We film chases in desert and gravel country and need an off-road camera car with an arm that carries a stabilised film camera ahead of its nose.
Our trade is welded tube-frame off-road cars, and we will build two a year.

1. Seat four people of 90 kg each.
2. Reach 150 km/h on firm ground. Give every wheel at least 450 mm of travel and the floor at least 380 mm of ground clearance with the crew aboard. Withstand landings at 2.5 g.
3. Weigh no more than 1,600 kg ready to run, without crew.
4. With the arm off and the wheels straight, fit a trailer space 5.5 m long, 2.5 m wide and 2.3 m high.
5. Carry our 16.5 kg film camera, plus 20 kg of other equipment. The camera needs 24 to 32 V at 6 A. Its base has two 3/8-16 threads, 101.6 mm apart along the lens, and lies 131 mm below the lens axis. It reaches 262 mm above that axis. The body is 220 mm wide, and the whole package is 802 mm long.
6. Hold the camera's turning centre at least 0.9 m ahead of the bodywork. Let the crew set the lens anywhere from 0.55 to 0.85 m above the ground, from the cab, within a minute.
7. Let the camera float at least 140 mm up and down over rough ground.
8. Pan without end, tilt 35° either way and roll 30° either way. Pan and tilt at 90°/s, roll at 60°/s. Hard braking and cornering must not knock the head against a stop.
9. One push must cut power to the head.
10. Provide a fixed mount behind the cab for a light second camera, at least 1.8 m above the ground.
11. Work in dust. The head's electronics must be reachable without taking the head down.
12. This is a premium product, but two a year won't pay for dies, moulds or castings, and one welder builds the frame.

---

**What the car has to carry**

I start with the weights. My estimate for the car is 1,450 kg, and four people bring it to 1,810 kg. The camera and its 20 kg of extras hang well ahead of the front axle, so the nose has to be a structure and not just a cover. That puts the engine behind the crew. A front engine would take the space where the camera support and the front dampers need to stand.

I use a 373 kW V8 with a five-speed transaxle, driving the rear wheels only. First gear gives 4,200 N m at each wheel, or 2 × 4,200 / 0.42 = 20 kN at the tread. That already exceeds the car's loaded weight of 17.8 kN, so grip is the limit. Front drive would add grip, but also mass and shafts through the steered uprights. In top gear, 6,000 rpm turns the 840 mm tyres at 173 km/h.

**Half a metre of wheel travel**

I aim for 533 mm in front, where a 500 mm arm would have to swing 32° each way. I bring the lower wishbone's pivots in to 115 mm from the centreline, which makes it 721 mm long, and it then swings 21° up and 23° down. The bolts through the wishbones' rod ends run fore and aft, so suspension travel mainly turns the ball about its bolt, and steering is what tilts it. The tie rod's inner joint lies within 6 mm of the line through the wishbone pivots, which limits bump steer.

The front spring is compressed 209 mm at 23 N/mm. That is 4.8 kN, or 2.8 kN at the lower ball. A 2.5 g landing bends the lower rod end's shank with 7.0 kN × 62 mm. On an M24 thread core that is 440 MPa, which suits heat-treated steel. M20 would see 730 MPa, so in the front suspension only the upper joints and the tie rods have M20 rod ends.

At the rear, a live axle would carry the final drive as unsprung mass. I choose trailing arms, each a 63.5 × 101.6 mm box with a diagonal brace to a second pivot 292 mm inboard, so that side loads don't rest on one bush. The rear springs are compressed 237 mm at 37 N/mm, which is 8.8 kN each. Together the four springs hold about 1,500 kg. That matches the loaded car less some 310 kg of wheels, brakes and arms, so ride height is set with the crew aboard.

With 243 mm of droop at the rear, the half shafts would reach 34°. A 39 mm spacer on each rear bypass damper's rod stops the droop at 173 mm. The joints then differ by 140 + 173 = 313 mm in height over 565 mm of width, which is 29°. That leaves 290 + 173 = 463 mm of travel, for which the damper uses 316 mm of its nominal 356 mm stroke.

The rear shocks hang 87 mm outside the tower posts. At 2.5 g each spring puts 21.9 kN on the tower tube. In 50.8 × 6.35 mm tube that gives 217 MPa, against a yield of 355 MPa for S355. The general frame tube, 44.45 × 3 mm, would reach 503 MPa. Heavy tube therefore goes where suspension loads bend it most, and the light tube does most of the rest.

**A frame for one welder**

Tubes are sawn, bent and notched with hole saws that match the tube they meet. Tabs and bulkheads are laser-cut plate with cut-outs that seat on the tubes for TIG welding. Panels are laser-cut 5052 sheet, folded where needed. Their M5 screws go into rivet nuts in walls up to 3 mm and into tapped holes in thicker ones. None of this needs a die of its own.

**Holding a camera ahead of the nose**

A fixed boom would be simple, but it couldn't change the lens height. I put a post on the nose plate with a carriage that slides on it. The arm, head and loaded camera pull on the carriage with about 1.05 kN m, by estimated masses. Two acetal liners 208 mm apart take this as 5 kN each.

Cornering at 0.7 g also tries to twist the carriage round the post. A key on the 190.5 mm post holds it with 7.5 kN, or 16 MPa on the liners. On a 100 mm post the same key would press with about 29 MPa, so the large tube earns its place. It is 6061 aluminium with a 6.35 mm wall, welded to a bolted flange. A stay runs from its cap to the roof hoop.

A 20 × 4 mm trapezoidal screw lifts the carriage and locks itself. Its motor gives 8 N m, and 2π × 8 × 0.35 / 0.004 = 4.4 kN. I estimate the need at 2.8 kN, including liner friction. The full 500 mm takes 47 s.

**Floating it**

The arm is made of parallelograms, so the head stays level as it floats. One long stage with the air strut at its root would need about 5.4 kN, close to the strut's 6.2 kN rating before any bump. With two stages, 490 and 375 mm long, the strut carries about 3 kN at full load. Two pulling gas struts hold the outer stage. With some 75 kg beyond it they need 850 N each at mid-float, and about 910 N at the bottom. Struts of 900 N would fall short there, so I fit 1,200 N ones. Fully set, they and the links bend the 12 mm axles at the elbow and tip with up to 1,200 N × 55 mm + 410 N × 12 mm = 71 N m. That is 420 MPa, which suits hardened and tempered 42CrMo4. The stages together give 158 mm up and 160 mm down.

The head hangs in a two-axis gimbal. Left free, it would swing far out under braking. At 0.8 g, 65 kg hung 0.45 m below the pins makes 230 N m. Eight rubber buffers, four to an axis, should resist about 270 N m at 8° on each axis, an estimate still to be tested. The steel stops come at 12° and nearly 14°.

**Turning it**

I hang the camera in a ring that rolls between four rollers. A ring centred on the lens axis would need a bore radius above 262 mm to clear the camera's top. I raise the ring's centre 170 mm above the lens, leave the ring open below, and a 188 mm radius is enough. The price is a pendulum: about 43 kg × 9.81 × 0.17 × sin 35° = 41 N m, and up to 82 N m while cornering at 0.7 g. The roll motor gives 6 N m through 220 and 18 teeth, which is 69 N m after losses at 78°/s, and 138 N m for short peaks.

Pan and tilt each have the same kind of drive: a frameless 0.75 N m motor, a hollow 100:1 strain wave reducer rated at 40 N m, and a slip ring through its bore. I estimate the pan inertia at 2.6 kg m². Reaching 110°/s in a quarter of a second takes 20 N m. The reducer's own crossed roller bearing carries the hanging head. None of the three axes has a brake, so the camera must be balanced when it is loaded.

The amplifiers and power board sit in a milled housing under the pan drive. A bridge across its middle carries the load, and a cover on each side lifts off with the head still hanging. Under each cover lies a 1 mm rubber gasket, whose edge meets the bridge and closes the 0.3 mm slit beside it. Below the housing, the saddle plates, two closed webs and two lids cover the roll teeth, which would otherwise lie open to stones and dust from above.

**Wires, assembly and service**

The head runs from its own 28 V battery. Its loom follows the roof hoop and the stay, drops beside the post, and crosses the carriage and arm in slack loops. The stop button opens the contactor that feeds the head.

The pan slip ring carries 32 A. At full rated torque and speed, pan and tilt give 144 W each and roll 101 W. At an estimated 75% efficiency that takes 389 / 0.75 / 28 = 18.5 A, and the camera adds 6 A. A 25 A motor fuse beside the camera's 10 A would let 35 A through. The motors therefore have a slow 20 A fuse, and a 30 A fuse in the console stands ahead of the ring.

The frame is welded first. Power unit, steering, suspension and cab follow, then post, lift and arm. The head is built on the bench and held under the tip by four M6 screws. For transport, four M8 screws and the air strut's lower bolt free the arm from the carriage once the loom and the separate video and camera leads are unplugged.

Without the camera's weight the struts would throw the arm up. Before the camera or the arm comes off, the crew raise the carriage and vent the air strut, and the inner stage sinks onto its stop. Then they lay a sleeve over the bare rod of each pull strut and strap it on. The sleeves must go with the car, but aren't in the model yet. Each is 230 mm of 25.4 × 4 mm steel tube with a 13 mm slit along it. The rods show 235 mm at mid-float, so the outer stage can rise only about 12 mm. The sleeves stay on until the camera is back and the air strut is pumped up.

**Check against the brief**

- **Crew:** missed as drawn. Four seats are in, but at knee height only about 480 mm lie between a rear backrest and the seat in front, where a grown man needs about 600 mm. The batteries leave the front passenger 90 mm of floor ahead of the seat. The cab must grow and the batteries move.
- **Speed:** geared for 173 km/h; the run is to be tested.
- **Travel and clearance:** clearance and front travel met, rear travel still open. In front the linkage allows 533 mm, the dampers' nominal strokes about 520 mm. The rear has 463 mm by geometry, 13 mm more than you ask for, but the half shafts' angle must still be confirmed. There are 428 mm under the floor's lowest screw heads.
- **2.5 g landing:** the tower tube holds on paper, and so do the lower rod ends if their maker confirms a yield well above 440 MPa; the whole frame is to be tested.
- **Mass:** 1,450 kg by estimate; to be weighed.
- **Trailer:** length and width met, at about 4.97 × 2.24 m; height not shown. It is 2.08 m with the crew aboard, but the springs lift the nose once crew and arm are off, and full droop of 268 mm would make it 2.35 m. The rise must be worked out, and the nose strapped down if it passes 220 mm. With arm and camera fitted the car is 6.3 m long.
- **Camera load:** the mount suits the camera, and the supply is 28 V behind a 10 A fuse. Whether a low battery still gives it 24 V through the loom must be worked out. With the extra 20 kg aboard, the pull struts keep about 350 N each in reserve at mid-float and 290 N at the bottom; to be tested.
- **Position:** met, with the turning centre 1.06 m ahead at rest, at least 1.01 m as the arm floats, and the lens from 0.48 to 0.98 m.
- **Float:** met by geometry with the camera level and the lens above about 0.7 m, at 158 mm up and 160 mm down; missed on rough ground at lower settings or steep tilt, where the head can strike the ground.
- **Head movement:** ranges met, with at least 40° of tilt either way and 35° of roll. Speeds are 110°/s and 78°/s by rating. Endless pan needs the two direct camera leads unplugged; the picture then depends on a radio link, which is to be tested.
- **Braking and cornering knocks:** to be tested.
- **Stop button:** met, but it also cuts the camera's supply.
- **Rear mount:** height met, at 2.02 m. It stands on 6.35 mm deck plate between tubes 440 mm apart, so its load is to be tested.
- **Dust:** hubs are sealed and the housing covers have gaskets. The roll teeth are covered from above and mostly from the sides, but dust can still get in from below, where the ring runs out between the saddle plates. It can also enter by a 3 mm slit under each lid's outer edge and by the front saddle plate's unused motor holes, one of 20 mm and four of 4.5 mm. A plug and sealant must close these, and brushes must wipe the ring where it runs out; to be tested.
- **Access to electronics:** met, as each cover has 7 mm free under the pan neck's rim, at least 20 mm elsewhere, and slides out sideways.
- **Cost and tooling:** not costed; no die, mould or casting is made for it.

Some limits stay open. Full front bump lowers the head by 265 × 4,750 / 3,250 = 387 mm. With 160 mm of float on top, the cradle, 156 mm below the lens, reaches the ground from any lens setting under 0.7 m. With the lens tilted fully up, the camera plate's rear end hangs 353 mm below the lens axis, which makes that 0.9 m. As drawn, low settings and steep tilts are therefore only for smooth ground. The console must block them until the crew select smooth ground, a lock that the model lacks. Is a lens under 0.7 m on rough ground worth less front bump travel to you? Going down to 0.55 m would take 150 × 3,250 / 4,750 = 103 mm and leave about 417 mm of travel in front, under your 450 mm. At the 35° of upward tilt you ask for, the lens needs 313 + 387 + 160 = 860 mm. May steep tilts be kept to smooth ground? The half shafts reach 29° at full droop, where full throttle should be avoided. The shafts' maker must allow that angle at full torque or other shafts are needed. Full steering lock uses nearly all of the upper rod ends' 35°.

**Open points**

The model that follows has none of these changes.

- **Holding up release:** other half shafts, if their maker doesn't allow 29° at full torque; a longer cab with the batteries moved; the console's lock; the pull struts' sleeves.
- **Due before the dust test:** plug and sealant for the saddle's holes and slits, and brushes for the ring.
- **Waiting for your word:** less front bump travel, for a lens under 0.7 m on rough ground; steep tilts on smooth ground only.

design.py (build123d, millimetres) builds the pieces and their assembly, and ends with product, the parts list, where each made piece names the folder of its shop programs. Its other words: bodies: what moves as one, the first standing still; joins: how the copies of a body hold; joints: a tree, each at 0 in the pose drawn; stops: copies that meet at the end of a range; loops: pins that close a linkage; couples: gears, screws, belts and cables; rolls: how it runs on the floor; springs: their two ends; cables: drawn only; order: each copy with the way it comes from, and how far; show: about six seconds of the product at work; along: threaded on before the wire is fixed; bends: pressed aside as the other moves; carries: the load of its use; yearly: how many are made in a year; spec: the ratings, loads, sizes and flows of such a product; drives: what moves each axis; tools: tool points with their payload. Part 1 of 5:

FILE: design.py
"""Off-road camera car with post, sprung arm and stabilised ring head.

x runs across the car (+x is its left side), -y is forward, the front axle is at y = 0.
"""
import math
from collections import namedtuple
from contextlib import contextmanager
from functools import cache

from build123d import *


X, Y, Z, ORIGIN = Vector(1, 0, 0), Vector(0, 1, 0), Vector(0, 0, 1), Vector(0, 0, 0)
Bore = namedtuple("Bore", "at along d depth kind pitch", defaults=("drill", None))  # kind: drill, flat, tap, ream, sink or rivet
Tube = namedtuple("Tube", "size path hosts")  # hosts: what its ends are notched to
PITCH = {3: 0.5, 4: 0.7, 5: 0.8, 6: 1, 8: 1.25, 10: 1.5, 12: 1.75, 14: 2, 16: 2, 20: 2.5}
CLEAR = {3: 3.4, 4: 4.5, 5: 5.5, 6: 6.6, 8: 9, 10: 11, 12: 12.3, 14: 15, 16: 16.3, 20: 20.3}


def at(origin, z=Z, x=None):
    """A place with its own z, and x if that matters."""
    return Location(Plane(origin=origin, x_dir=x, z_dir=z))


def polar(r, degrees):
    return r * math.cos(math.radians(degrees)), r * math.sin(math.radians(degrees))


def circle_of(d, count, start=0):
    return [polar(d / 2, start + 360 * k / count) for k in range(count)]


def point(place, *local):
    return (place * Pos(*local)).position


def other(p):
    """The same point or direction on the car's other side."""
    p = Vector(p)
    return Vector(-p.X, p.Y, p.Z)


def across(x, y, z):
    return [(x, y, z), (-x, y, z)]


def whole(half):
    """An outline from its +x half."""
    return [*half, *((-p[0], *p[1:]) for p in reversed(half))]


def lying_on(a, ra, b, rb):
    """The plane that lies on two cross tubes at (y, z) a and b, its y from a to b."""
    run = Vector(0, b[0] - a[0], b[1] - a[1])
    up = X.cross(run).normalized().rotate(Axis.X, math.degrees(math.asin((rb - ra) / run.length)))
    return Plane(Vector(0, *a) + up * ra, X, up)


# ---- Stock
STEEL = "structural steel S355"
ALU, SHEET_ALU, HARD_ALU, SHAFT_STEEL, STAINLESS = "aluminium 6061-T6", "aluminium 5052-H32", "aluminium 7075-T6", "steel C45", "stainless steel 303"
BRONZE, ACETAL, ALLOY_STEEL = "phosphor bronze", "acetal (POM)", "alloy steel 42CrMo4"
BLACK, GREY, BODY_GREY, BRIGHT, RED, BLUE = "#1c1d21 paint", "#4b4d54 paint", "#6d6863 paint", "aluminium", "#a81c28 paint", "#1446a8 paint"
DARK_ANODISED, LIGHT_ANODISED = "#2b3440 paint", "#a9adbd paint"  # the colours of hard anodising, on faces that slide or roll
T44, T38, T32, T29, T25, T22, T16, T14 = (44.45, 3), (38.1, 2.4), (31.75, 2.4), (28.575, 2.4), (25.4, 2.4), (22, 5), (16, 3), (14, 2)  # tubes: outside, wall
T29_HEAVY, T25_HEAVY = (28.575, 5.5), (25.4, 4)  # thick enough to be tapped for a rod end
T51_HEAVY, T44_HEAVY, T32_HEAVY = (50.8, 6.35), (44.45, 6.35), (31.75, 6.35)  # where a landing at 2.5 g or a hard turn bends a tube, or a bolt clamps it
R44, R38 = T44[0] / 2, T38[0] / 2
SKIN, PLATE_3, PLATE_5, PLATE_6, PLATE_8, PLATE_10, PLATE_13, PLATE_16 = 1.9, 3.04, 4.76, 6.35, 7.94, 9.53, 12.7, 15.88
BEND_RADIUS = {T44: 135, T38: 115, T32: 65, T29: 85, T29_HEAVY: 85, T25: 75}
HOLE_SAW = {50.8: 50.8, 48: 48, 44.45: 44.5, 38.1: 38.1, 31.75: 31.75, 28.575: 28.575, 28: 28, 22: 22, 16: 16}  # by the tube that the notch fits
EAR = 0.14  # a notched end stops this part of its diameter short of the node
FOLD_RADIUS, WELD_PLAY = 3, 0.4  # a welded fork is so much wider than what goes into it
RIVET_HOLE, RIVET_HEAD, RIVET_GRIP = 7, 7.9, 3  # blind rivet nuts M5; a thicker wall is tapped

# ---- Wheels
WIDTH, WHEELBASE, TYRE_R, RIM_R = 2235, 3250, 420, 190.5  # 33 inch tyres on the 15 inch bead seat
FRONT_TYRE_W, REAR_TYRE_W, TREAD_PITCHES, TREAD_DEPTH, BEAD_GRIP = 232, 305, 44, 11, 4
WHEEL_BOLTS = circle_of(139.7, 5)  # five on 5.5 inch
WHEEL_FACE, WHEEL_WEB, DISC_HAT, HUB_D = 114, 14, 6, 100  # along the spindle, from the plate that carries it
BEARING_BORE, BEARING_D, BEARING_W, BEARINGS_AT = 50, 80, 20, (22, 90)  # taper roller bearings 32010
SPINDLE_PILOT, SPINDLE_THREAD, SEAL_LAND, BORE_SEAL_D, BORE_SEAL_W = 70, 48, 62, 45, 7
CALIPER_BOLTS = [(120, -40), (120, 40)]

# ---- Frame
FLOOR, BELT, ROOF, RACK, NOSE, DECK, CRADLE = 460, 1010, 1560, 1660, 925, 1320, 700  # heights of tube centres
SIDE, ROOF_X, RACK_X, NOSE_X, KEEL_X, ENGINE_X, RADIATOR_X = 700, 560, 440, 200, 50, 380, 300
COWL_Y, COLUMN_Y, B_Y, C_Y, PIVOT_TUBE_Y, BACK_Y, TAIL_Y = 850, 1080, 1800, 2270, 2350, 2620, 4457
FLOOR_YS, ROOF_YS, DECK_YS = (1320, 1610, 1940, 2230), (1400, 2030, 2280), (3500, 3820, 4260, 4430)
RACK_YS, RACK_LEG_YS, LAMP_BAR_Y = (1400, 2030, 2390), (1540, 2180), 1260
TOWER = (2760, 1500)  # y, z of the tube that the rear shocks hang from
TOWER_FOOT = Vector(595, BACK_Y, BELT)
A_FOOT, A_TOP = Vector(SIDE, 890, BELT), Vector(ROOF_X, 1300, ROOF)
C_FOOT, C_TOP = Vector(SIDE, C_Y, FLOOR), Vector(SIDE, BACK_Y, BELT)
NOSE_TOP = NOSE + R44
BUMPER, HOOD_BOW = (-410, NOSE_TOP - T32[0] / 2), (240, NOSE_TOP + T29[0] / 2)
EYE_D, EYE_W, BUSH_D, BUSH_W, SLEEVE_D, SLEEVE_W = 48, 66, 36, 70, 28, 70.4  # suspension pivots
PIVOT_GAP, BUSH_PRESS = SLEEVE_W + WELD_PLAY, 0.09
STATIONS = (-45, 350)  # y of the wishbones' pivots
BULKHEAD_FRONT = STATIONS[0] - PIVOT_GAP / 2 - PLATE_10
CHIN = (BULKHEAD_FRONT - R44, FLOOR)
HEADLAMP, HEADLAMP_R, ROOF_LAMP_XS = Vector(301, -205, 797), 104, (-275, 0, 275)

# ---- Front suspension and steering
WHEEL_TRAVEL, FRONT_BUMP, REAR_BUMP, REAR_DROOP = 533, 265, 290, 173  # the half shafts' angle limits the rear droop
LOWER_PIVOT, LOWER_BALL = Vector(115, 0, 481), Vector(830, 0, 385)
UPPER_PIVOT, UPPER_BALL = Vector(225, 0, 662), Vector(830, 0, 590)
TIE_INNER, TIE_OUTER = Vector(175, -125, 590), Vector(832, -125, 510)
TIE_L = (TIE_OUTER - TIE_INNER).length
LOWER = at(LOWER_PIVOT, (LOWER_BALL - LOWER_PIVOT).cross(Y), LOWER_BALL - LOWER_PIVOT)  # x along the arm, y the car's
UPPER = at(UPPER_PIVOT, (UPPER_BALL - UPPER_PIVOT).cross(Y), UPPER_BALL - UPPER_PIVOT)
LOWER_KNEE, UPPER_KNEE = (555, 215), (350, 245)  # where the rear legs turn round the shocks
BALL_D, BALL_W, ROD_END_L, ROD_END_NECK, BUNG_HEAD = 46, 60, 100, 62, 8  # high-misalignment rod ends
BALL_GAP, LOWER_THREAD, LOWER_PITCH = BALL_W + WELD_PLAY, 24, 2  # the lower rod ends carry the car in bending
RACK_STROKE, RACK_SHIFT, RACK_RATE = 63, 21, 0.15
RACK_BOLTS = [(70, 515), (-70, 515)]  # x, z on the bulkhead
PINION, STEERING_WHEEL = Vector(10, TIE_INNER.Y, 558), Vector(310, 1230, 960)  # the pinion lies under the rack, as the tie rods are ahead of the axle
COLUMN_WAY, COLUMN_L, COLUMN_START = (STEERING_WHEEL - PINION).normalized(), round((STEERING_WHEEL - PINION).length), 160
COLUMN_EYE = PINION + COLUMN_WAY * ((COLUMN_Y - PINION.Y) / COLUMN_WAY.Y)
FRONT_PLATE_X = WIDTH / 2 - FRONT_TYRE_W / 2 - WHEEL_FACE
SHOCK_TOP, SHOCK_EYE_W, SHOCK_RISE = (295, 905), 32, 27  # x, z; an eye's width; its height over the arm
SHOCK_GAP = SHOCK_EYE_W + WELD_PLAY
COIL_Y, BYPASS_Y, COIL_ALONG, BYPASS_ALONG = 62, 172, 560, 520
SPRING_D, SPRING_FOOT, FRONT_SPRING_HEAD, REAR_SPRING_HEAD = 104, 55, 75, 330  # seats, from the eyes
FRONT_SPRING, REAR_SPRING = (13, 18), (15, 21)  # wire, turns

# ---- Rear suspension and drive
TRAIL_PIVOT, INNER_PIVOT_X, BEAM_W, BEAM_H, BEAM_WALL = Vector(752, 2470, 500), 460, 63.5, 101.6, 4.76
TRAIL_RUN = Vector(0, WHEELBASE - TRAIL_PIVOT.Y, TYRE_R - TRAIL_PIVOT.Z)
TRAIL = at(TRAIL_PIVOT, X.cross(TRAIL_RUN), X)  # y along the arm
BEAM_FROM, BEAM_TO, BEAM_CORNER = -40, 710, 8
BRACE_W, BRACE_H, BRACE_WALL, BRACE_ANGLE, BRACE_X = 38.1, 76.2, 6.35, 32, INNER_PIVOT_X - 9 - TRAIL_PIVOT.X
BRACE_L = round((-BRACE_X - BEAM_W / 2) / math.sin(math.radians(BRACE_ANGLE)), 1)
REAR_PLATE_X = TRAIL_PIVOT.X + BEAM_W / 2 + PLATE_13
REAR_SHOCKS = ((400, 2745), (530, 2855))  # along the arm and y at the top: coil-over, bypass damper
REAR_SHOCK_Z = 1440
INNER_JOINT, OUTER_JOINT = Vector(160, 3230, 560), Vector(725, WHEELBASE, TYRE_R)
STUB_D, SPLINE_ROOT, SPLINE_TEETH, SPLINE_L, SPLINE_PLAY, STUB_WASHER = 33, 30, 32, 26, 0.12, 5
CRANK_Z, BELL_Y, MOUNT_X, MOUNT_YS = 630, 3520, 290, (3400, 3640, 4020)
MOUNT_Z, TANK_YS, TANK_BOLT_X = CRADLE + R44 + PLATE_13, (2630, 2790), 320
SEAT_X, SEAT_YS, SEAT_LUGS = 320, (1465, 2060), [(x, y) for x in (-170, 170) for y in (-250, 110)]
FLOOR_UNITS = {"Pedal box": (310, 990), "Car battery": (-200, 1020), "Camera battery": (-480, 1020), "Gear lever": (0, 1150)}
UNIT_SCREWS = (-60, 60)  # y of the two screws under each
DASH_UNITS = {"Gauge cluster": (310, 62), "Monitor": (-130, 70), "Head console": (-420, 62)}
LOOM_HOLE, FIREWALL_WAYS = 60, whole([(35, 95)])  # looms pass with their plugs on
STOP_BUTTON, MASTER_SWITCH = (60, 62), (130, 62)

# ---- Post and carriage
POST_Y, REAR_POST_Y, POST_D, POST_WALL, POST_TOP, REAR_POST_L = -235, 4000, 190.5, 6.35, 1950, 660
POST_BASE, POST_BOLTS, CAP_SCREWS = NOSE_TOP + PLATE_10, circle_of(232, 8, 22.5), circle_of(140, 4, 45)
POST_L = round(POST_TOP - POST_BASE - PLATE_13)
CAP_Z = POST_BASE + PLATE_13 + POST_L
KEY_W, KEY_T, KEY_FROM, KEY_L, KEY_SCREWS = 20, 6, 30, 900, range(50, 900, 100)
LIFT, LIFT_LEAD, LIFT_RANGE = (142, -45), 4, (-330, 170)  # the screw, from the post's axis
LIFT_SCREWS, LIFT_NUT_SCREWS = circle_of(52, 4, 20), circle_of(44, 2, 65)
CARRIAGE_D, CARRIAGE_WALL, CARRIAGE_Z, CARRIAGE_L = 219, 3, 1355, 248
LINER_H, LINER_ANGLES = 40, (20, 160, 245, 295)
STAY_FRONT = Vector(140, -190, CAP_Z - BALL_W / 2)
STAY_REAR = Vector(ROOF_X, 1325, ROOF + R44 + PLATE_16 + BALL_W / 2)

# ---- Sprung arm: two parallelograms
ARM_ROOT, ARM_DEPTH, ELBOW_W, LINK_X, LINK_EYE_D, LINK_EYE_W = Vector(0, -405, 1575), 190, 40, 88, 28, 24
INNER_L, INNER_ANGLE, INNER_SWING, OUTER_L, OUTER_ANGLE, OUTER_SWING = 490, 16.5, 10, 375, -6, 12
AXLE_D, AXLE_L, STRUT_X = 12, 2 * LINK_X + LINK_EYE_W + 0.4, 45
INNER_LINK = Pos(ARM_ROOT) * Rot(-INNER_ANGLE, 0, 0)  # -y along the link
ELBOW = point(INNER_LINK, 0, -INNER_L, 0)
OUTER_LINK = Pos(ELBOW - Y * ELBOW_W) * Rot(-OUTER_ANGLE, 0, 0)
TIP = point(OUTER_LINK, 0, -OUTER_L, 0)
INNER_RUNGS, OUTER_RUNG, AIR_ALONG, AIR_FOOT = (170, 445), 280, 150, Vector(0, -472, CARRIAGE_Z + SHOCK_RISE)
AIR_DROP, TIP_HALF, TIP_FACE_SCREWS = 24, 22, (-28, -110)

# ---- Damping disc and head
HEAD_Y, DISC_Z, DISC_R, DISC_BORE, DISC_H = -1500, 1372, 186, 148, 38
GIMBAL_R, GIMBAL_BORE, GIMBAL_H, PAN_HUB_R, CARRIER_T = 138, 106, 28, 96, 30  # a carrier is the wall that holds a reducer
TIP_X = AXLE_L / 2 + PLATE_13 / 2
DISC_SCREWS = [(x, y) for x in (-TIP_X, TIP_X) for y in (116, 134)]
REDUCER_BODY, REDUCER_FLANGE_T, REDUCER_OUT, REDUCER_IN = 74, 8, 19, -31.5  # hollow strain wave unit 20, from its seat
REDUCER_SCREWS, OUTPUT_SCREWS, ROTOR_SCREWS = circle_of(84, 12), circle_of(46, 8), circle_of(27.5, 6)
STATOR_D, ROTOR_BORE, STACK_Z, STACK_L, SHAFT_END, CAN_END = 70, 40, -49, 10, -62.5, -72  # frameless motor 70 x 10
CAN_SCREWS, CAN_CAP_SCREWS, SLIP_RING_SCREWS, READER_SCREWS = circle_of(98, 4, 45), circle_of(77, 4, 45), circle_of(38, 3, 60), [(29, -6), (29, 6)]
BOX_W, BOX_L, BOX_H, BOX_WALL, BOX_FLOOR, BOX_Z, BOX_CORNER, POCKET_CORNER = 200, 250, 45, 14, 6, 1245, 14, 10
NECK_L, NECK_SCREWS = DISC_Z - CARRIER_T / 2 - REDUCER_OUT - (BOX_Z + BOX_H + PLATE_13), circle_of(84, 6)
BRIDGE_L, BRIDGE_SCREWS, COVER_SCREWS = 92, whole([(92, -32), (92, 32)]), whole([(93, 66), (45, 118)])  # the bridge carries the head; a cover lies on each side of it
BOARD_W, BOARD_L, BOARD_T, BOARD_Y, BOARD_RISE = 150, 62, 1.6, -78, 6
BOARD_HOLES = [(x, y) for x in (-70, 70) for y in (-26, 26)]
COVER_GASKET, LID_SCREW = 1, 112  # thickness as squeezed; x of the screws in the saddle's lids
FEED_PLUG, CAMERA_PLUG, CONTROL_PLUG, AMPLIFIER_PLUGS = (-62, 8), (-22, -9), (24, -18.5), [(-20 + 32 * k, 25) for k in range(3)]  # pin 1, on the board
CAN_ROW, CAN_PLUGS = -21, {"loom": -52, "gyro": -38, "tilt": -24, "roll": -10, "pan": 4}
AMPLIFIERS, CONTROLLER, MODULE_SCREWS = [(-60, 78), (-20, 78), (20, 78)], (60, 78), (-24, 24)
RING_Z, RING_BORE, RING_TRACK, RING_W, RING_CUT, ROLL_RANGE = 980, 188, 216.5, 40, -110, 35
MODULE, RING_TEETH, PINION_TEETH, TOOTH_W, BACKLASH = 2, 220, 18, 16, 0.1
PINION_RISE, ROLL_MOTOR_SCREWS = MODULE * (RING_TEETH + PINION_TEETH) / 2, circle_of(32, 4, 45)
ROLLER_R, SADDLE_GAP = 18, 52
ROLLERS = [polar(r, 90 + s * a) for r, a in ((RING_TRACK + ROLLER_R + 0.02, 60), (RING_BORE - ROLLER_R - 0.02, 11)) for s in (-1, 1)]
SADDLE_TOP, SADDLE_TIP, SADDLE_SCREWS, WEB_SCREWS = Vector(125, BOX_Z - RING_Z), Vector(238, 122), (-70, -35, 35, 70), (30, 125)
RING_SCREWS = [(176, -100), (183, -82)]
TILT_Z, BEARER_X, BEARER_R, IDLER_R, FORK_W, FORK_TOP, TILT_RANGE = 810, 162, 58, 36, 60, 98, (-50, 40)
CRADLE_X, CRADLE_W, CRADLE_DROP, CRADLE_BEND = BEARER_X - REDUCER_OUT - PLATE_13 / 2, 63.5, 150, 100
IDLER_SCREWS, PLATE_SCREWS, CAMERA_SCREWS = circle_of(54, 4, 45), [(x, y) for x in (-20, 20) for y in (-18, 18)], (-50.8, 50.8)
CAMERA_BASE = PLATE_13 * 1.5 - CRADLE_DROP  # from the lens axis
PAYLOAD = 20  # beyond the camera that is drawn


def toward(a, b, short):
    """The point on the way from a to b that stops short of b."""
    return b + (a - b).normalized() * short


LOWER_FRONT, UPPER_FRONT = LOWER_PIVOT + Y * STATIONS[0], UPPER_PIVOT + Y * STATIONS[0]
INNER_PIVOT = point(TRAIL, INNER_PIVOT_X - TRAIL_PIVOT.X, 0, 0)

# ---- Tubes, by their centre lines on the left side or across the car
TUBES = {
    "Sill": Tube(T44_HEAVY, [(SIDE, COWL_Y - 22, FLOOR), (SIDE, PIVOT_TUBE_Y, FLOOR)], ["Pivot tube"]),
    "Belt rail": Tube(T44, [(SIDE, COWL_Y - 22, BELT), (SIDE, 2725, BELT)], []),
    "Door post": Tube(T44_HEAVY, [(SIDE, COWL_Y, FLOOR), (SIDE, COWL_Y, BELT)], ["Sill", "Belt rail"]),
    "Middle post": Tube(T44, [(SIDE, B_Y, FLOOR), (SIDE, B_Y, BELT)], ["Sill", "Belt rail"]),
    "Back post": Tube(T44, [C_FOOT, C_TOP], ["Sill", "Belt rail"]),
    "Front door bar": Tube(T38, [(SIDE, B_Y - 50, FLOOR), (SIDE, COWL_Y + 50, BELT)], ["Sill", "Belt rail"]),
    "Rear door bar": Tube(T38, [(SIDE, B_Y + 40, FLOOR), (SIDE, 2480, BELT)], ["Sill", "Belt rail"]),
    "Roof hoop": Tube(T44, [A_FOOT, A_TOP, (ROOF_X, 2420, ROOF), (SIDE, 2690, BELT)], ["Belt rail"]),
    "Window pillar": Tube(T32, [(SIDE, B_Y, BELT), (ROOF_X, B_Y + 40, ROOF)], ["Belt rail", "Roof hoop"]),
    "Toe tube": Tube(T44_HEAVY, across(SIDE, COWL_Y, FLOOR), ["Sill", "Door post"]),
    "Knee tube": Tube(T44_HEAVY, across(SIDE, COWL_Y, NOSE), ["Door post"]),
    "Cowl tube": Tube(T44, across(SIDE, COWL_Y, BELT), ["Belt rail", "Door post"]),
    "Dash tube": Tube(T38, across(SIDE, COLUMN_Y, BELT), ["Belt rail"]),
    "Floor tube": Tube(T44, across(SIDE, FLOOR_YS[0], FLOOR), ["Sill"]),
    "Pivot tube": Tube(T44_HEAVY, across(804, PIVOT_TUBE_Y, FLOOR), []),
    "Back tube": Tube(T44, across(SIDE, BACK_Y, BELT), ["Belt rail", "Back post"]),
    "Roof tube": Tube(T44, across(ROOF_X, ROOF_YS[0], ROOF), ["Roof hoop"]),
    "Tower tube": Tube(T51_HEAVY, across(790, *TOWER), []),
    "Tower post": Tube(T44_HEAVY, [TOWER_FOOT, (665, *TOWER)], ["Back tube", "Tower tube"]),
    "Pivot brace": Tube(T38, [(INNER_PIVOT_X, PIVOT_TUBE_Y, FLOOR), TOWER_FOOT], ["Pivot tube", "Back tube"]),
    "Tower stay": Tube(T38, [(470, ROOF_YS[2], ROOF), (470, *TOWER)], ["Roof tube", "Tower tube"]),
    "Radiator post": Tube(T38, [(RADIATOR_X, BACK_Y, BELT), (RADIATOR_X, *TOWER)], ["Back tube", "Tower tube"]),
    "Deck rail": Tube(T44, [(ROOF_X, *TOWER), (ROOF_X, 3350, DECK), (ROOF_X, TAIL_Y, DECK)], ["Tower tube"]),
    "Deck tube": Tube(T44, across(ROOF_X, DECK_YS[0], DECK), ["Deck rail"]),
    "Deck loop": Tube(T25, [(ROOF_X, 4385, DECK), (ROOF_X, 4385, 1140), (ROOF_X, 4150, 1080), (ROOF_X, 3980, DECK)], ["Deck rail"]),
    "Engine rail": Tube(T44, [(ENGINE_X, y, z) for y, z in ((PIVOT_TUBE_Y, FLOOR), (2900, FLOOR), (3100, CRADLE), (DECK_YS[2], CRADLE), (DECK_YS[2], DECK))], ["Pivot tube", "Deck tube"]),
    "Engine brace": Tube(T38, [(ENGINE_X, 3260, CRADLE), (ENGINE_X, *TOWER)], ["Engine rail", "Tower tube"]),
    "Deck prop": Tube(T38, [(ENGINE_X, 3310, CRADLE), (ENGINE_X, DECK_YS[0], DECK)], ["Engine rail", "Deck tube"]),
    "Chin tube": Tube(T44, across(80, *CHIN), []),
    "Keel": Tube(T44, [(KEEL_X, *CHIN), (KEEL_X, 440, FLOOR), (230, COWL_Y, FLOOR)], ["Chin tube", "Toe tube"]),
    "Nose rail": Tube(T44, [(NOSE_X, COWL_Y, NOSE), (NOSE_X, -350, NOSE)], ["Knee tube"]),
    "Nose brace": Tube(T44, [(NOSE_X, 470, NOSE), (420, COWL_Y, NOSE)], ["Nose rail", "Knee tube"]),
    "Bumper": Tube(T32, [(425, -260, BUMPER[1]), *across(190, *BUMPER), (-425, -260, BUMPER[1])], []),
    "Hood bow": Tube(T29, across(300, *HOOD_BOW), []),
    "Column stub": Tube(T32, [(COLUMN_EYE.X, COLUMN_Y, BELT), COLUMN_EYE], ["Dash tube", "Column eye"]),
    "Rack rail": Tube(T38, [(RACK_X, LAMP_BAR_Y - 30, RACK), (RACK_X, RACK_YS[2] + 30, RACK)], []),
    "Rack bar": Tube(T32, across(RACK_X, RACK_YS[0], RACK), ["Rack rail"]),
    "Lamp bar": Tube(T32_HEAVY, across(RACK_X, LAMP_BAR_Y, RACK), ["Rack rail"]),
    "Rack leg": Tube(T32, [(ROOF_X, RACK_LEG_YS[0], ROOF), (ROOF_X, RACK_LEG_YS[0], RACK), (RACK_X, RACK_LEG_YS[0], RACK)], ["Roof hoop", "Rack rail"]),
    "Lower front leg": Tube(T44, [LOWER_FRONT, toward(LOWER_FRONT, LOWER_BALL, ROD_END_NECK + BUNG_HEAD)], ["Lower eyes"]),
    "Lower rear leg": Tube(T44, [LOWER_PIVOT + Y * STATIONS[1], point(LOWER, *LOWER_KNEE, 0), toward(LOWER_FRONT, LOWER_BALL, 100)], ["Lower eyes", "Lower front leg"]),
    "Upper front leg": Tube(T29_HEAVY, [UPPER_FRONT, toward(UPPER_FRONT, UPPER_BALL, ROD_END_NECK)], ["Upper eyes"]),
    "Upper rear leg": Tube(T29_HEAVY, [UPPER_PIVOT + Y * STATIONS[1], point(UPPER, *UPPER_KNEE, 0), toward(UPPER_FRONT, UPPER_BALL, 82)], ["Upper eyes", "Upper front leg"]),
    "Tie rod": Tube(T25_HEAVY, [toward(TIE_OUTER, TIE_INNER, ROD_END_NECK), toward(TIE_INNER, TIE_OUTER, ROD_END_NECK)], []),
    "Roof stay": Tube(T25_HEAVY, [toward(STAY_REAR, STAY_FRONT, ROD_END_NECK), toward(STAY_FRONT, STAY_REAR, ROD_END_NECK)], []),
    "Inner link": Tube(T22, [point(INNER_LINK, LINK_X, -y, 0) for y in (0, INNER_L)], ["Inner link eyes"]),
    "Inner rung": Tube(T22, across(*point(INNER_LINK, LINK_X, -INNER_RUNGS[0], 0)), ["Inner link"]),
    "Link diagonal": Tube(T14, [point(INNER_LINK, s * (LINK_X - 22), -y, 0) for s, y in zip((1, -1), INNER_RUNGS)], ["Inner rungs"]),
    "Outer link": Tube(T16, [point(OUTER_LINK, LINK_X, -y, 0) for y in (0, OUTER_L)], ["Outer link eyes"]),
    "Outer rung": Tube(T14, across(*point(OUTER_LINK, LINK_X, -OUTER_RUNG, 0)), ["Outer link"]),
}
REPEATS = {"Floor tube": FLOOR_YS, "Roof tube": ROOF_YS, "Deck tube": DECK_YS, "Rack bar": RACK_YS, "Rack leg": RACK_LEG_YS}
FAR_END, BOTH_ENDS = [(-1, -2)], [(0, 1), (-1, -2)]  # an end's point and the one before
PLUGGED_ENDS = {"Belt rail": FAR_END, "Deck rail": FAR_END, "Nose rail": FAR_END, "Chin tube": BOTH_ENDS, "Pivot tube": BOTH_ENDS, "Tower tube": BOTH_ENDS, "Rack rail": BOTH_ENDS, "Bumper": BOTH_ENDS}
PLUGS = {T44: "Tube plug", T44_HEAVY: "Pivot tube plug", T51_HEAVY: "Tower plug", T38: "Rack plug", T32: "Bumper plug"}
TAPPED_ENDS = {"Upper front leg": (1,), "Tie rod": (0, 1), "Roof stay": (0, 1)}  # M20 x 1.5
EYES = {  # eyes and rungs that tubes are notched to: diameter, axes
    "Lower eyes": (EYE_D, [[LOWER_PIVOT + Y * y for y in STATIONS]]),
    "Upper eyes": (EYE_D, [[UPPER_PIVOT + Y * y for y in STATIONS]]),
    "Column eye": (EYE_D, [[PINION, STEERING_WHEEL]]),
    "Inner link eyes": (LINK_EYE_D, [across(*(p + X * LINK_X)) for p in (ARM_ROOT, ELBOW)]),
    "Inner rungs": (T22[0], [across(*point(INNER_LINK, LINK_X, -y, 0)) for y in INNER_RUNGS]),
    "Outer link eyes": (LINK_EYE_D, [across(*(p + X * LINK_X)) for p in (OUTER_LINK.position, TIP)]),
}

# ---- Panels: the plane of the face that lies on the tubes, thickness, and M5 screws as points on the tubes' centre lines
SCREEN_UP, FIREWALL_FRONT = X.cross(A_TOP - A_FOOT).normalized(), X.cross(C_TOP - C_FOOT).normalized()
RADIATOR_FOOT, RADIATOR_TOP = Vector(RADIATOR_X, BACK_Y, BELT), Vector(RADIATOR_X, *TOWER)
RADIATOR_BACK = (RADIATOR_TOP - RADIATOR_FOOT).cross(X).normalized()
Panel = namedtuple("Panel", "plane t screws paired", defaults=(False,))
PANELS = {
    "Side panel": Panel(Plane((SIDE + R44, 0, 0), Y, X), SKIN, [(tube, (SIDE, y, z)) for tube, z, ys in (("Sill", FLOOR, (920, 1460, 2080)), ("Belt rail", BELT, (1000, 1520, 2040, 2550))) for y in ys], True),
    "Footwell panel": Panel(Plane((0, COWL_Y - R44, 0), X, -Y), SKIN, [("Door post", (SIDE, COWL_Y, 540)), ("Door post", (SIDE, COWL_Y, 860)), ("Knee tube", (560, COWL_Y, NOSE)), ("Toe tube", (360, COWL_Y, FLOOR))], True),
    "Belly plate": Panel(Plane((0, 0, FLOOR - R44), -X, -Z), PLATE_5, [*(("Sill", (SIDE, y, FLOOR)) for y in (1080, 1700, 2300)), ("Keel", (KEEL_X, 20, FLOOR)), ("Keel", (KEEL_X, 290, FLOOR)), *(("Toe tube", (x, COWL_Y, FLOOR)) for x in (130, 420)),
                                                                        *(("Floor tube", (330, y, FLOOR)) for y in FLOOR_YS), ("Pivot tube", (200, PIVOT_TUBE_Y, FLOOR))]),
    "Roof panel": Panel(Plane.XY.offset(ROOF + R44), SKIN, [("Roof tube", (500, y, ROOF)) for y in ROOF_YS]),
    "Rack deck": Panel(Plane.XY.offset(RACK + T32[0] / 2), PLATE_3, [("Rack bar", (370, y, RACK)) for y in RACK_YS]),
    "Rear deck": Panel(Plane.XY.offset(DECK + R44), PLATE_6, [("Deck tube", (x, y, DECK)) for x in (170, 490) for y in DECK_YS]),
    "Hood": Panel(lying_on(HOOD_BOW, T29[0] / 2, (COWL_Y, BELT), R44), SKIN, [("Hood bow", (270, *HOOD_BOW)), ("Cowl tube", (160, COWL_Y, BELT)), ("Cowl tube", (470, COWL_Y, BELT))]),
    "Shield": Panel(lying_on(CHIN, R44, BUMPER, T32[0] / 2), PLATE_5, [("Chin tube", (45, *CHIN)), ("Bumper", (140, *BUMPER))]),
    "Screen frame": Panel(Plane(A_FOOT - X * SIDE + SCREEN_UP * R44, X, SCREEN_UP), PLATE_3, [("Roof hoop", A_FOOT + (A_TOP - A_FOOT) * k) for k in (0.15, 0.5, 0.82)]),
    "Firewall": Panel(Plane(C_FOOT - X * SIDE + FIREWALL_FRONT * R44, X, FIREWALL_FRONT), SKIN, [("Back post", C_FOOT + (C_TOP - C_FOOT) * k) for k in (0.3, 0.8)]),
    "Dash panel": Panel(Plane((0, COLUMN_Y + R38, BELT), -X, Y), PLATE_3, [("Dash tube", (x, COLUMN_Y, BELT)) for x in (190, 550)]),
    "Radiator": Panel(Plane(RADIATOR_FOOT - X * RADIATOR_X + RADIATOR_BACK * R38, -X, RADIATOR_BACK), 3, [("Radiator post", RADIATOR_FOOT + (RADIATOR_TOP - RADIATOR_FOOT) * k) for k in (0.2, 0.7)]),
}


# ======== Features that many pieces share
PIECES, MIRROR_AXIS = {}, {}


def folder(name):
    return name.lower().replace(" ", "_")


def made(name, material, finish, mirror_axis="y", **more):
    """Lists a made piece. mirror_axis: its own axis that is turned round for the car's right side."""
    PIECES[name], MIRROR_AXIS[name] = {"folder": folder(name), "material": material, "finish": finish, **more}, mirror_axis
    return lambda function: function


def bought(name, title, finish=None, material=None, grams=None, **more):
    given = {"finish": finish, "material": material, "grams": grams}
    PIECES[name], MIRROR_AXIS[name] = {"bought": title, **{k: v for k, v in given.items() if v}, **more}, "y"
    return lambda function: function


def threads(bores, male=False):
    return [{"male": male, "d": b.d, "pitch": b.pitch or PITCH[b.d], "from": Vector(b.at), "to": Vector(b.at) + Vector(b.along) * b.depth} for b in bores]


def taps(points, z, way, d, depth):
    return [Bore((x, y, z), Z * way, d, depth, "tap") for x, y in points]


def through(points, d, t):
    return [Bore((x, y, t / 2), -Z, d, t + 1) for x, y in points]


def outline(corners, radius=0):
    """A polygon; a corner's third number is its own radius."""
    area = sum(a[0] * b[1] - b[0] * a[1] for a, b in zip(corners, [*corners[1:], corners[0]]))
    with BuildSketch(mode=Mode.PRIVATE) as shape:
        Polygon(*[c[:2] for c in corners][:: 1 if area > 0 else -1], align=None)
        for c in corners:
            if r := (c[2] if len(c) > 2 else radius):
                fillet(shape.vertices().sort_by_distance((*c[:2], 0))[0], r)
    return shape.sketch


def half_section(profile, edge=0.5):
    """A turned piece's (radius, z) outline with its outside corners chamfered."""
    ring = [Vector(p[0], p[1]) for p in profile]
    sense = sum(a.cross(b).Z for a, b in zip(ring, ring[1:] + ring[:1]))
    corners = []
    for p, a, b, c in zip(profile, ring[-1:] + ring, ring, ring[1:] + ring[:1]):
        into, out = (b - a).normalized(), (c - b).normalized()
        if edge and len(p) == 2 and p[0] > 0 and into.cross(out).Z * math.copysign(1, sense) > 0.95:
            corners += [tuple(b - into * edge)[:2], tuple(b + out * edge)[:2]]
        else:
            corners.append(p)
    return outline(corners)


def turn(profile, edge=0.5, place=Location(), mode=Mode.ADD):
    with Locations(place):
        add(Solid.revolve((Plane.XZ * half_section(profile, edge)).face(), 360, Axis.Z), mode=mode)


def sleeve(bore, d, z0, z1):
    return [(bore / 2, z0), (d / 2, z0), (d / 2, z1), (bore / 2, z1)]


def rod(a, b, d, mode=Mode.ADD):
    run = Vector(b) - Vector(a)
    add(Solid.make_cylinder(d / 2, run.length, Plane(origin=a, z_dir=run)), mode=mode)


def block(a, b, radius=0, mode=Mode.ADD):
    box = Solid.make_box(*(Vector(b) - Vector(a)), Plane(origin=a))
    add(box.fillet(radius, box.edges()) if radius else box, mode=mode)


def drill(bores):
    """Holes: a tapped one runs on at its core size, a sunk one takes an ISO 10642 head or a rivet nut's."""
    tools = []
    for b in bores:
        r, pitch = b.d / 2, b.pitch or PITCH.get(b.d)
        if b.kind == "tap":
            core, floor = r - pitch / 2, b.depth + 2 * pitch
            steps = [(r, -1), (r, b.depth), (core, b.depth), (core, floor), (0, floor + 0.6 * core)]
        elif b.kind in ("sink", "rivet"):
            head, shank = (1.12 * b.d, CLEAR[b.d] / 2) if b.kind == "sink" else (RIVET_HEAD / 2, r)
            steps = [(head + 1, -1), (shank, head - shank), (shank, b.depth), (0, b.depth)]
        else:
            steps = [(r, -1), (r, b.depth), (0, b.depth + (0 if b.kind == "flat" else 0.6 * r))]
        side = Face(Wire.make_polygon([(x, 0, z) for x, z in [(0, -1), *steps]]))
        tools.append(at(b.at, b.along) * Rot(0, 0, 37 * (b.kind == "rivet")) * Solid.revolve(side, 360, Axis.Z))
    if tools:
        add(tools, mode=Mode.SUBTRACT)


def plate(shape, t, holes=(), windows=(), bores=()):
    """A flat piece about its middle plane: outline, windows, cut holes (x, y, diameter), machined holes."""
    with BuildPart() as part:
        with BuildSketch(Plane.XY.offset(-t / 2)):
            add(shape)
            for window in windows:
                add(window, mode=Mode.SUBTRACT)
            for x, y, d in holes:
                with Locations((x, y)):
                    Circle(d / 2, mode=Mode.SUBTRACT)
        extrude(amount=t)
        drill(bores)
    return part.part


def sized(points, d):
    return [(x, y, d) for x, y in points]


def oblong(x0, y0, x1, y1, radius=0):
    return outline([(x0, y0), (x1, y0), (x1, y1), (x0, y1)], radius)


def disc(d):
    with BuildSketch(mode=Mode.PRIVATE) as shape:
        Circle(d / 2)
    return shape.sketch


def turned(profile, bores=(), edge=0.5):
    with BuildPart() as part:
        turn(profile, edge)
        drill(bores)
    return part.part


def fold(a, b, angle, flange, t):
    """A flange on the edge a to b (the sheet lies to its left), folded up by angle; its outline is (along, out)."""
    a, run = Vector(a), Vector(b) - Vector(a)
    hinge = Axis(a + Z * math.copysign(FOLD_RADIUS + t / 2, angle), run * -math.copysign(1, angle))
    edge = Face(Wire.make_polygon([a - Z * t / 2, a + run - Z * t / 2, a + run + Z * t / 2, a + Z * t / 2]))
    add(Solid.revolve(edge, abs(angle), hinge))
    flat = Plane(a + Z * t / 2, run, -Z) * outline([(0, 0), (run.length, 0), *flange])
    add(Solid.extrude(flat.face(), -Z * t).rotate(hinge, abs(angle)))


def tooth_gaps(teeth, z0, z1, which):
    """Cuts involute gaps of 20 degrees; a tooth stands on +x."""
    pitch_r, pressure = MODULE * teeth / 2, math.radians(20)
    base, root, tip = pitch_r * math.cos(pressure), pitch_r - 1.25 * MODULE, pitch_r + 1.2 * MODULE

    def flank(r, side):
        roll = math.acos(min(base / r, 1))
        half = (math.pi * MODULE / 2 + BACKLASH) / (2 * pitch_r) + math.tan(roll) - roll - math.tan(pressure) + pressure
        return polar(r, side * math.degrees(half))

    start = max(base, root)
    with BuildSketch(Plane.XY.offset(z0), mode=Mode.PRIVATE) as gap:
        with BuildLine():
            for side in (-1, 1):
                ThreePointArc(*(flank(r, side) for r in (start, (start + tip) / 2, tip)))
                if start > root:
                    Line(flank(root, side), flank(start, side))
            for r in (root, tip):
                Line(flank(r, -1), flank(r, 1))
        make_face()
    cutter = Solid.extrude(gap.sketch.face(), Z * (z1 - z0))
    add([cutter.rotate(Axis.Z, 360 * (k + 0.5) / teeth) for k in which], mode=Mode.SUBTRACT)


# ======== Tubes
def host_lines(host):
    """Diameter and straight runs of what a tube is notched to, on both sides of the car."""
    if host in EYES:
        d, paths = EYES[host]
    else:
        ys = REPEATS.get(host, (0,))
        d, paths = TUBES[host].size[0], [[Vector(p) + Y * (y - ys[0]) for p in TUBES[host].path] for y in ys]
    runs = [(Vector(a), Vector(b)) for path in paths for a, b in zip(path, path[1:])]
    return d, runs + [(other(a), other(b)) for a, b in runs]


def off_line(p, a, b):
    run = b - a
    return (p - a - run * min(max((p - a).dot(run) / run.dot(run), 0), 1)).length


Layout = namedtuple("Layout", "plane path notches bores handed")


@cache
def tube_layout(name):
    """A tube in its own frame: x along its first straight, its first bend or notch in the xz plane."""
    (d, wall), path, hosts = TUBES[name]
    path, cuts = [Vector(p) for p in path], []
    for host in hosts:
        host_d, runs = host_lines(host)
        for end in (0, -1):
            a, b = min(runs, key=lambda run: off_line(path[end], *run))
            if off_line(path[end], a, b) < 1:
                cuts.append((end, (b - a).normalized(), HOLE_SAW[host_d]))
    heading = (path[1] - path[0]).normalized()
    lean = path[2] - path[1] if len(path) > 2 else cuts[0][1] if cuts else Z
    plane = Plane(path[0], heading, lean - heading * lean.dot(heading))
    own, own_way = plane.to_local_coords, lambda v: plane.to_local_coords(plane.origin + v)
    inward = {0: heading, -1: (path[-2] - path[-1]).normalized()}
    notches = []
    for end, way, saw in cuts:
        sine, way = way.cross(inward[end]).length, way * math.copysign(1, way.dot(inward[end]))
        reach = math.ceil((d + saw * way.dot(inward[end])) / 2 / sine) + 3
        notches.append(Bore(own(path[end] + way * reach), own_way(-way), saw, reach + math.ceil(d / 2) + 3, "flat"))
    is_cross = (other(path[0]) - path[-1]).length < 1
    spots = [(Vector(p), panel.plane.z_dir) for panel in PANELS.values() for tube, p in panel.screws if tube == name]
    spots += [(other(p), other(n)) for p, n in spots if is_cross]
    hole, kind = (5, "tap") if wall > RIVET_GRIP else (RIVET_HOLE, "rivet")
    bores = [Bore(own(p + n * d / 2), own_way(-n), hole, wall + 3, kind) for p, n in spots if any(off_line(p, *run) < 1 for run in zip(path, path[1:]))]
    bores += [Bore(own(path[-end]), own_way(inward[-end]), 20, 44, "tap", 1.5) for end in TAPPED_ENDS.get(name, ())]
    if name == "Lamp bar":
        bores += [Bore(own(Vector(x, LAMP_BAR_Y, RACK + d / 2)), own_way(-Z), CLEAR[10], d + 2) for x in ROOF_LAMP_XS]
    for end in {c[0] for c in cuts}:
        path[end] += inward[end] * round(EAR * d)
    handed = any(abs(b.along.Y) > 1e-3 for b in bores) or any(1e-3 < abs(b.along.Y) < 0.999 for b in notches)
    return Layout(plane, [own(p) for p in path], notches, bores, handed and not is_cross and name != "Column stub")


@cache
def frame_tube(name):
    size, layout = TUBES[name].size, tube_layout(name)
    path = layout.path
    with BuildPart() as tube:
        with BuildSketch(Plane(path[0], Y.rotate(Axis.X, 20), X)):
            Circle(size[0] / 2)
            Circle(size[0] / 2 - size[1], mode=Mode.SUBTRACT)
        if len(path) > 2:
            with BuildLine() as centre:
                FilletPolyline(*path, radius=BEND_RADIUS[size])
            sweep(path=centre.wire())
        else:
            extrude(amount=path[1].X - path[0].X)
        drill(layout.notches + layout.bores)
    return tube.part


def mirrored(part, about):
    with BuildPart() as twin:
        add(part)
        mirror(about=about, mode=Mode.REPLACE)
    return twin.part


@made("Sill left", STEEL, BLACK)
def make_sill_left():
    return frame_tube("Sill")


@made("Sill right", STEEL, BLACK)
def make_sill_right():
    return mirrored(frame_tube("Sill"), Plane.XZ)


@made("Belt rail left", STEEL, BLACK)
def make_belt_rail_left():
    return frame_tube("Belt rail")


@made("Belt rail right", STEEL, BLACK)
def make_belt_rail_right():
    return mirrored(frame_tube("Belt rail"), Plane.XZ)


@made("Door post", STEEL, BLACK)
def make_door_post():
    return frame_tube("Door post")


@made("Middle post", STEEL, BLACK)
def make_middle_post():
    return frame_tube("Middle post")


@made("Back post", STEEL, BLACK)
def make_back_post():
    return frame_tube("Back post")


@made("Front door bar", STEEL, BLACK)
def make_front_door_bar():
    return frame_tube("Front door bar")


@made("Rear door bar", STEEL, BLACK)
def make_rear_door_bar():
    return frame_tube("Rear door bar")


@made("Roof hoop left", STEEL, BLACK)
def make_roof_hoop_left():
    return frame_tube("Roof hoop")


@made("Roof hoop right", STEEL, BLACK)
def make_roof_hoop_right():
    return mirrored(frame_tube("Roof hoop"), Plane.XZ)


@made("Window pillar", STEEL, BLACK)
def make_window_pillar():
    return frame_tube("Window pillar")


@made("Toe tube", STEEL, BLACK)
def make_toe_tube():
    return frame_tube("Toe tube")


@made("Knee tube", STEEL, BLACK)
def make_knee_tube():
    return frame_tube("Knee tube")


@made("Cowl tube", STEEL, BLACK)
def make_cowl_tube():
    return frame_tube("Cowl tube")


@made("Dash tube", STEEL, BLACK)
def make_dash_tube():
    return frame_tube("Dash tube")


@made("Floor tube", STEEL, BLACK)
def make_floor_tube():
    return frame_tube("Floor tube")


@made("Pivot tube", STEEL, BLACK)
def make_pivot_tube():
    return frame_tube("Pivot tube")


@made("Back tube", STEEL, BLACK)
def make_back_tube():
    return frame_tube("Back tube")


@made("Roof tube", STEEL, BLACK)
def make_roof_tube():
    return frame_tube("Roof tube")


@made("Tower tube", STEEL, BLACK)
def make_tower_tube():
    return frame_tube("Tower tube")


@made("Tower post", STEEL, BLACK)
def make_tower_post():
    return frame_tube("Tower post")


@made("Pivot brace", STEEL, BLACK)
def make_pivot_brace():
    return frame_tube("Pivot brace")


@made("Tower stay", STEEL, BLACK)
def make_tower_stay():
    return frame_tube("Tower stay")


@made("Radiator post left", STEEL, BLACK)
def make_radiator_post_left():
    return frame_tube("Radiator post")


@made("Radiator post right", STEEL, BLACK)
def make_radiator_post_right():
    return mirrored(frame_tube("Radiator post"), Plane.XZ)


@made("Deck rail", STEEL, BLACK)
def make_deck_rail():
    return frame_tube("Deck rail")


@made("Deck tube", STEEL, BLACK)
def make_deck_tube():
    return frame_tube("Deck tube")


@made("Deck loop", STEEL, BLACK)
def make_deck_loop():
    return frame_tube("Deck loop")


@made("Engine rail", STEEL, BLACK)
def make_engine_rail():
    return frame_tube("Engine rail")


@made("Engine brace", STEEL, BLACK)
def make_engine_brace():
    return frame_tube("Engine brace")


@made("Deck prop", STEEL, BLACK)
def make_deck_prop():
    return frame_tube("Deck prop")


@made("Chin tube", STEEL, BLACK)
def make_chin_tube():
    return frame_tube("Chin tube")


@made("Keel left", STEEL, BLACK)
def make_keel_left():
    return frame_tube("Keel")


@made("Keel right", STEEL, BLACK)
def make_keel_right():
    return mirrored(frame_tube("Keel"), Plane.XZ)


@made("Nose rail", STEEL, BLACK)
def make_nose_rail():
    return frame_tube("Nose rail")


@made("Nose brace", STEEL, BLACK)
def make_nose_brace():
    return frame_tube("Nose brace")


@made("Bumper", STEEL, BLACK)
def make_bumper():
    return frame_tube("Bumper")


@made("Hood bow", STEEL, BLACK)
def make_hood_bow():
    return frame_tube("Hood bow")


@made("Column stub", STEEL, BLACK)
def make_column_stub():
    return frame_tube("Column stub")


@made("Rack rail", STEEL, BLACK)
def make_rack_rail():
    return frame_tube("Rack rail")


@made("Rack bar", STEEL, BLACK)
def make_rack_bar():
    return frame_tube("Rack bar")


@made("Lamp bar", STEEL, BLACK)
def make_lamp_bar():
    return frame_tube("Lamp bar")


@made("Rack leg", STEEL, BLACK)
def make_rack_leg():
    return frame_tube("Rack leg")


@made("Lower front leg", STEEL, BLACK)
def make_lower_front_leg():
    return frame_tube("Lower front leg")


@made("Lower rear leg", STEEL, BLACK)
def make_lower_rear_leg():
    return frame_tube("Lower rear leg")


@made("Upper front leg", STEEL, GREY)
def make_upper_front_leg():
    return frame_tube("Upper front leg")


@made("Upper rear leg", STEEL, GREY)
def make_upper_rear_leg():
    return frame_tube("Upper rear leg")


@made("Tie rod", STEEL, GREY)
def make_tie_rod():
    return frame_tube("Tie rod")


@made("Roof stay", STEEL, BLACK)
def make_roof_stay():
    return frame_tube("Roof stay")


@made("Inner link", STEEL, BLACK)
def make_inner_link():
    return frame_tube("Inner link")


@made("Inner rung", STEEL, BLACK)
def make_inner_rung():
    return frame_tube("Inner rung")


@made("Link diagonal", STEEL, BLACK)
def make_link_diagonal():
    return frame_tube("Link diagonal")


@made("Outer link", STEEL, BLACK)
def make_outer_link():
    return frame_tube("Outer link")


@made("Outer rung", STEEL, BLACK)
def make_outer_rung():
    return frame_tube("Outer rung")


# ======== Frame plates
@made("Bulkhead", STEEL, BLACK, "z")
def make_bulkhead():
    seat = R44 + 0.05
    half = [(KEEL_X - seat, 450), (KEEL_X - seat, FLOOR), (KEEL_X + seat, FLOOR), (KEEL_X + seat, 450), (145, 450, 24), (145, 560, 30), (254, 632, 24), (254, 700, 30), (236, 780, 60), (236, NOSE)]
    window = outline(whole([(50, 540), (185, 700), (185, 865)]), 25)
    pivots = whole([(p.X, p.Z, CLEAR[20]) for p in (LOWER_PIVOT, UPPER_PIVOT)])
    seats = whole([(KEEL_X, FLOOR, 2 * seat), (NOSE_X, NOSE, 2 * seat)])
    return plate(outline(whole(half)), PLATE_10, pivots + seats + sized(RACK_BOLTS, CLEAR[10]), [window])


@made("Nose plate", STEEL, BLACK, "z")
def make_nose_plate():
    holes = [(x, POST_Y + y, CLEAR[10]) for x, y in POST_BOLTS] + whole([(HEADLAMP.X, HEADLAMP.Y, CLEAR[10])])
    return plate(outline(whole([(190, BUMPER[0] - 4), (405, -277), (405, -180), (300, -50)]), 20), PLATE_10, holes)


@made("Front shock tab", STEEL, BLACK, "z")
def make_front_shock_tab():
    reach = math.dist(SHOCK_TOP, (NOSE_X, NOSE))
    return plate(outline([(4, -30), (reach + 18, -19, 16), (reach + 18, 19, 16), (4, 27)]), PLATE_6, [(0, 0, T44[0] + 0.1), (reach, 0, CLEAR[12])])


@made("Rear shock tab", STEEL, BLACK, "z")
def make_rear_shock_tab():
    holes = [(y - TOWER[0], REAR_SHOCK_Z - TOWER[1], CLEAR[12]) for _, y in REAR_SHOCKS]
    return plate(outline([(-40, 38), (-40, -80), (118, -80), (118, -40), (30, 38)], 18), PLATE_6, [(0, 0, T51_HEAVY[0] + 0.25), *holes])


@made("Trailing tab", STEEL, BLACK, "z")
def make_trailing_tab():
    reach = math.dist((TRAIL_PIVOT.Y, TRAIL_PIVOT.Z), (PIVOT_TUBE_Y, FLOOR))
    return plate(outline([(8, -15), (40, -30, 20), (reach + 30, -30, 26), (reach + 30, 30, 26), (4, 30)]), PLATE_10, [(0, 0, T44[0] + 0.1), (reach, 0, CLEAR[20])])


STAY_PAD_BORES = taps([(0, 0)], PLATE_16 / 2, -1, 16, 20)
ENGINE_PAD_BORES = taps([(0, 0)], PLATE_13 / 2, -1, 12, 18)
TANK_BEARER_BORES = taps(whole([(TANK_BOLT_X, 0)]), PLATE_10 / 2, -1, 8, 13)
SEAT_RAIL_BORES = taps([(0, seat + y - SEAT_YS[0]) for seat in SEAT_YS for _, y in SEAT_LUGS[:2]], PLATE_10 / 2, -1, 8, 13)


@made("Stay pad", STEEL, BLACK, "z")
def make_stay_pad():
    return plate(oblong(-22, -24, 22, 130, 12), PLATE_16, bores=STAY_PAD_BORES)


@made("Engine pad", STEEL, BLACK, "z")
def make_engine_pad():
    return plate(oblong(-30, -40, ENGINE_X - MOUNT_X + 20, 40, 12), PLATE_13, bores=ENGINE_PAD_BORES)


@made("Tank bearer", STEEL, BLACK, "z")
def make_tank_bearer():
    return plate(oblong(-ENGINE_X - 15, -35, ENGINE_X + 15, 35, 8), PLATE_10, bores=TANK_BEARER_BORES)


@made("Seat rail", STEEL, BLACK, "z")
def make_seat_rail():
    return plate(oblong(-20, -275, 20, FLOOR_YS[-1] + 15 - SEAT_YS[0], 8), PLATE_10, bores=SEAT_RAIL_BORES)


# ======== Panels
def screw_spots(name):
    """Where a panel's screws stand, in its own plane."""
    panel = PANELS[name]
    spots = [tuple(panel.plane.to_local_coords(Vector(p)))[:2] for _, p in panel.screws]
    return spots if panel.paired else whole(spots)


def panel(name, shape, holes=(), windows=()):
    return plate(shape, PANELS[name].t, [*sized(screw_spots(name), 6), *holes], windows)


@made("Side panel", SHEET_ALU, BODY_GREY, "z")
def make_side_panel():
    return panel("Side panel", outline([(COWL_Y - 22, 438, 4), (2285, 438, 20), (2690, 940, 120), (2725, 1085, 20), (COWL_Y - 22, 1030, 4)]))


FOOTWELL_FOLDS = [((522, 1002), (285, 440), 61, [(545, 12), (630, 455), (160, 485)])]  # edge, angle, flange
HOOD_FOLDS = [((295, -280), (528, 560), -70, [(868, 24), (4, 24)]), ((-528, 560), (-295, -280), -70, [(868, 24), (4, 24)])]


def footwell_face():
    return panel("Footwell panel", outline([FOOTWELL_FOLDS[0][1], (SIDE + 22, 440, 4), (SIDE + 22, 1028, 4), (540, 1028, 4), FOOTWELL_FOLDS[0][0]]))


@made("Footwell panel left", SHEET_ALU, BODY_GREY, "z")
def make_footwell_panel_left():
    with BuildPart() as part:
        add(footwell_face())
        fold(*FOOTWELL_FOLDS[0], SKIN)
    return part.part


@made("Footwell panel right", SHEET_ALU, BODY_GREY, "z")
def make_footwell_panel_right():
    return mirrored(make_footwell_panel_left(), Plane.XY)


def hood_face():
    return panel("Hood", outline(whole([*HOOD_FOLDS[0][:2], (520, 640, 8)])))


@made("Hood", SHEET_ALU, GREY, "z")
def make_hood():
    with BuildPart() as part:
        add(hood_face())
        for flange in HOOD_FOLDS:
            fold(*flange, SKIN)
    return part.part

@made("Belly plate", SHEET_ALU, BRIGHT, "z")
def make_belly_plate():
    shape = outline(whole([(85, -80), (85, 430), (290, COWL_Y - 20), (SIDE + 16, COWL_Y - 20), (SIDE + 16, PIVOT_TUBE_Y + 16)]), 12)
    return panel("Belly plate", shape, [(-x, y + dy, CLEAR[8]) for x, y in FLOOR_UNITS.values() for dy in UNIT_SCREWS])


@made("Roof panel", SHEET_ALU, BLACK, "z")
def make_roof_panel():
    return panel("Roof panel", oblong(-532, 1290, 532, 2400, 30))


@made("Rack deck", SHEET_ALU, BLACK, "z")
def make_rack_deck():
    return panel("Rack deck", oblong(-420, 1350, 420, RACK_YS[-1] + 20, 20))


@made("Rear deck", SHEET_ALU, BLACK, "z")
def make_rear_deck():
    return panel("Rear deck", oblong(-585, 3420, 585, TAIL_Y, 30), [(x, REAR_POST_Y + y, CLEAR[10]) for x, y in POST_BOLTS])


@made("Shield", SHEET_ALU, BLACK, "z")
def make_shield():
    return panel("Shield", outline(whole([(76, -14), (186, 574)]), 10))


SCREEN_WINDOW = [(622, 125), (528, 615)]


@made("Screen frame", SHEET_ALU, GREY, "z")
def make_screen_frame():
    return panel("Screen frame", outline(whole([(716, 18, 8), (578, 690, 50)])), windows=[outline(whole(SCREEN_WINDOW), 45)])


@bought("Windscreen", "laminated glass 6 mm, cut to shape", "clear", "glass", 9200)
def make_windscreen():
    (low_x, low_y), (top_x, top_y) = SCREEN_WINDOW
    return plate(outline(whole([(low_x + 20, low_y - 16), (top_x + 14, top_y + 16)]), 55), 6)


@made("Firewall", SHEET_ALU, BRIGHT, "z")
def make_firewall():
    return panel("Firewall", oblong(-SIDE - 14, 40, SIDE + 14, 595, 10), sized(FIREWALL_WAYS, LOOM_HOLE))


@made("Dash panel", SHEET_ALU, BLACK, "z")
def make_dash_panel():
    units = [(dx - x, y, d) for x, y in DASH_UNITS.values() for dx, d in ((-50, CLEAR[5]), (0, LOOM_HOLE), (50, CLEAR[5]))]
    return panel("Dash panel", oblong(-580, -20, 580, 105, 15), units + [(-x, y, 22.5) for x, y in (STOP_BUTTON, MASTER_SWITCH)])  # IEC 60947 22 mm holes


# ======== Suspension
PIVOT_EYE = sleeve(BUSH_D, EYE_D - 0.05, -EYE_W / 2, EYE_W / 2)
PIVOT_BUSH = sleeve(SLEEVE_D, BUSH_D + BUSH_PRESS, -BUSH_W / 2, BUSH_W / 2)
PIVOT_SLEEVE = sleeve(20.5, SLEEVE_D - 0.16, -SLEEVE_W / 2, SLEEVE_W / 2)
COLUMN_BUSH = sleeve(20.15, BUSH_D + BUSH_PRESS, -BUSH_W / 2, BUSH_W / 2)
BUNG = [(0, -38), (R44 - T44[1] - 0.05, -38), (R44 - T44[1] - 0.05, 0), (R44, 0), (R44, BUNG_HEAD), (0, BUNG_HEAD)]
BUNG_BORES = [Bore((0, 0, BUNG_HEAD), -Z, LOWER_THREAD, 50, "tap", LOWER_PITCH)]


@made("Pivot eye", STEEL, BLACK)
def make_pivot_eye():
    return turned(PIVOT_EYE)


@made("Pivot bush", BRONZE, "bronze")
def make_pivot_bush():
    return turned(PIVOT_BUSH)


@made("Pivot sleeve", STAINLESS, "steel")
def make_pivot_sleeve():  # clamped between the tabs; the bush turns on it
    return turned(PIVOT_SLEEVE)
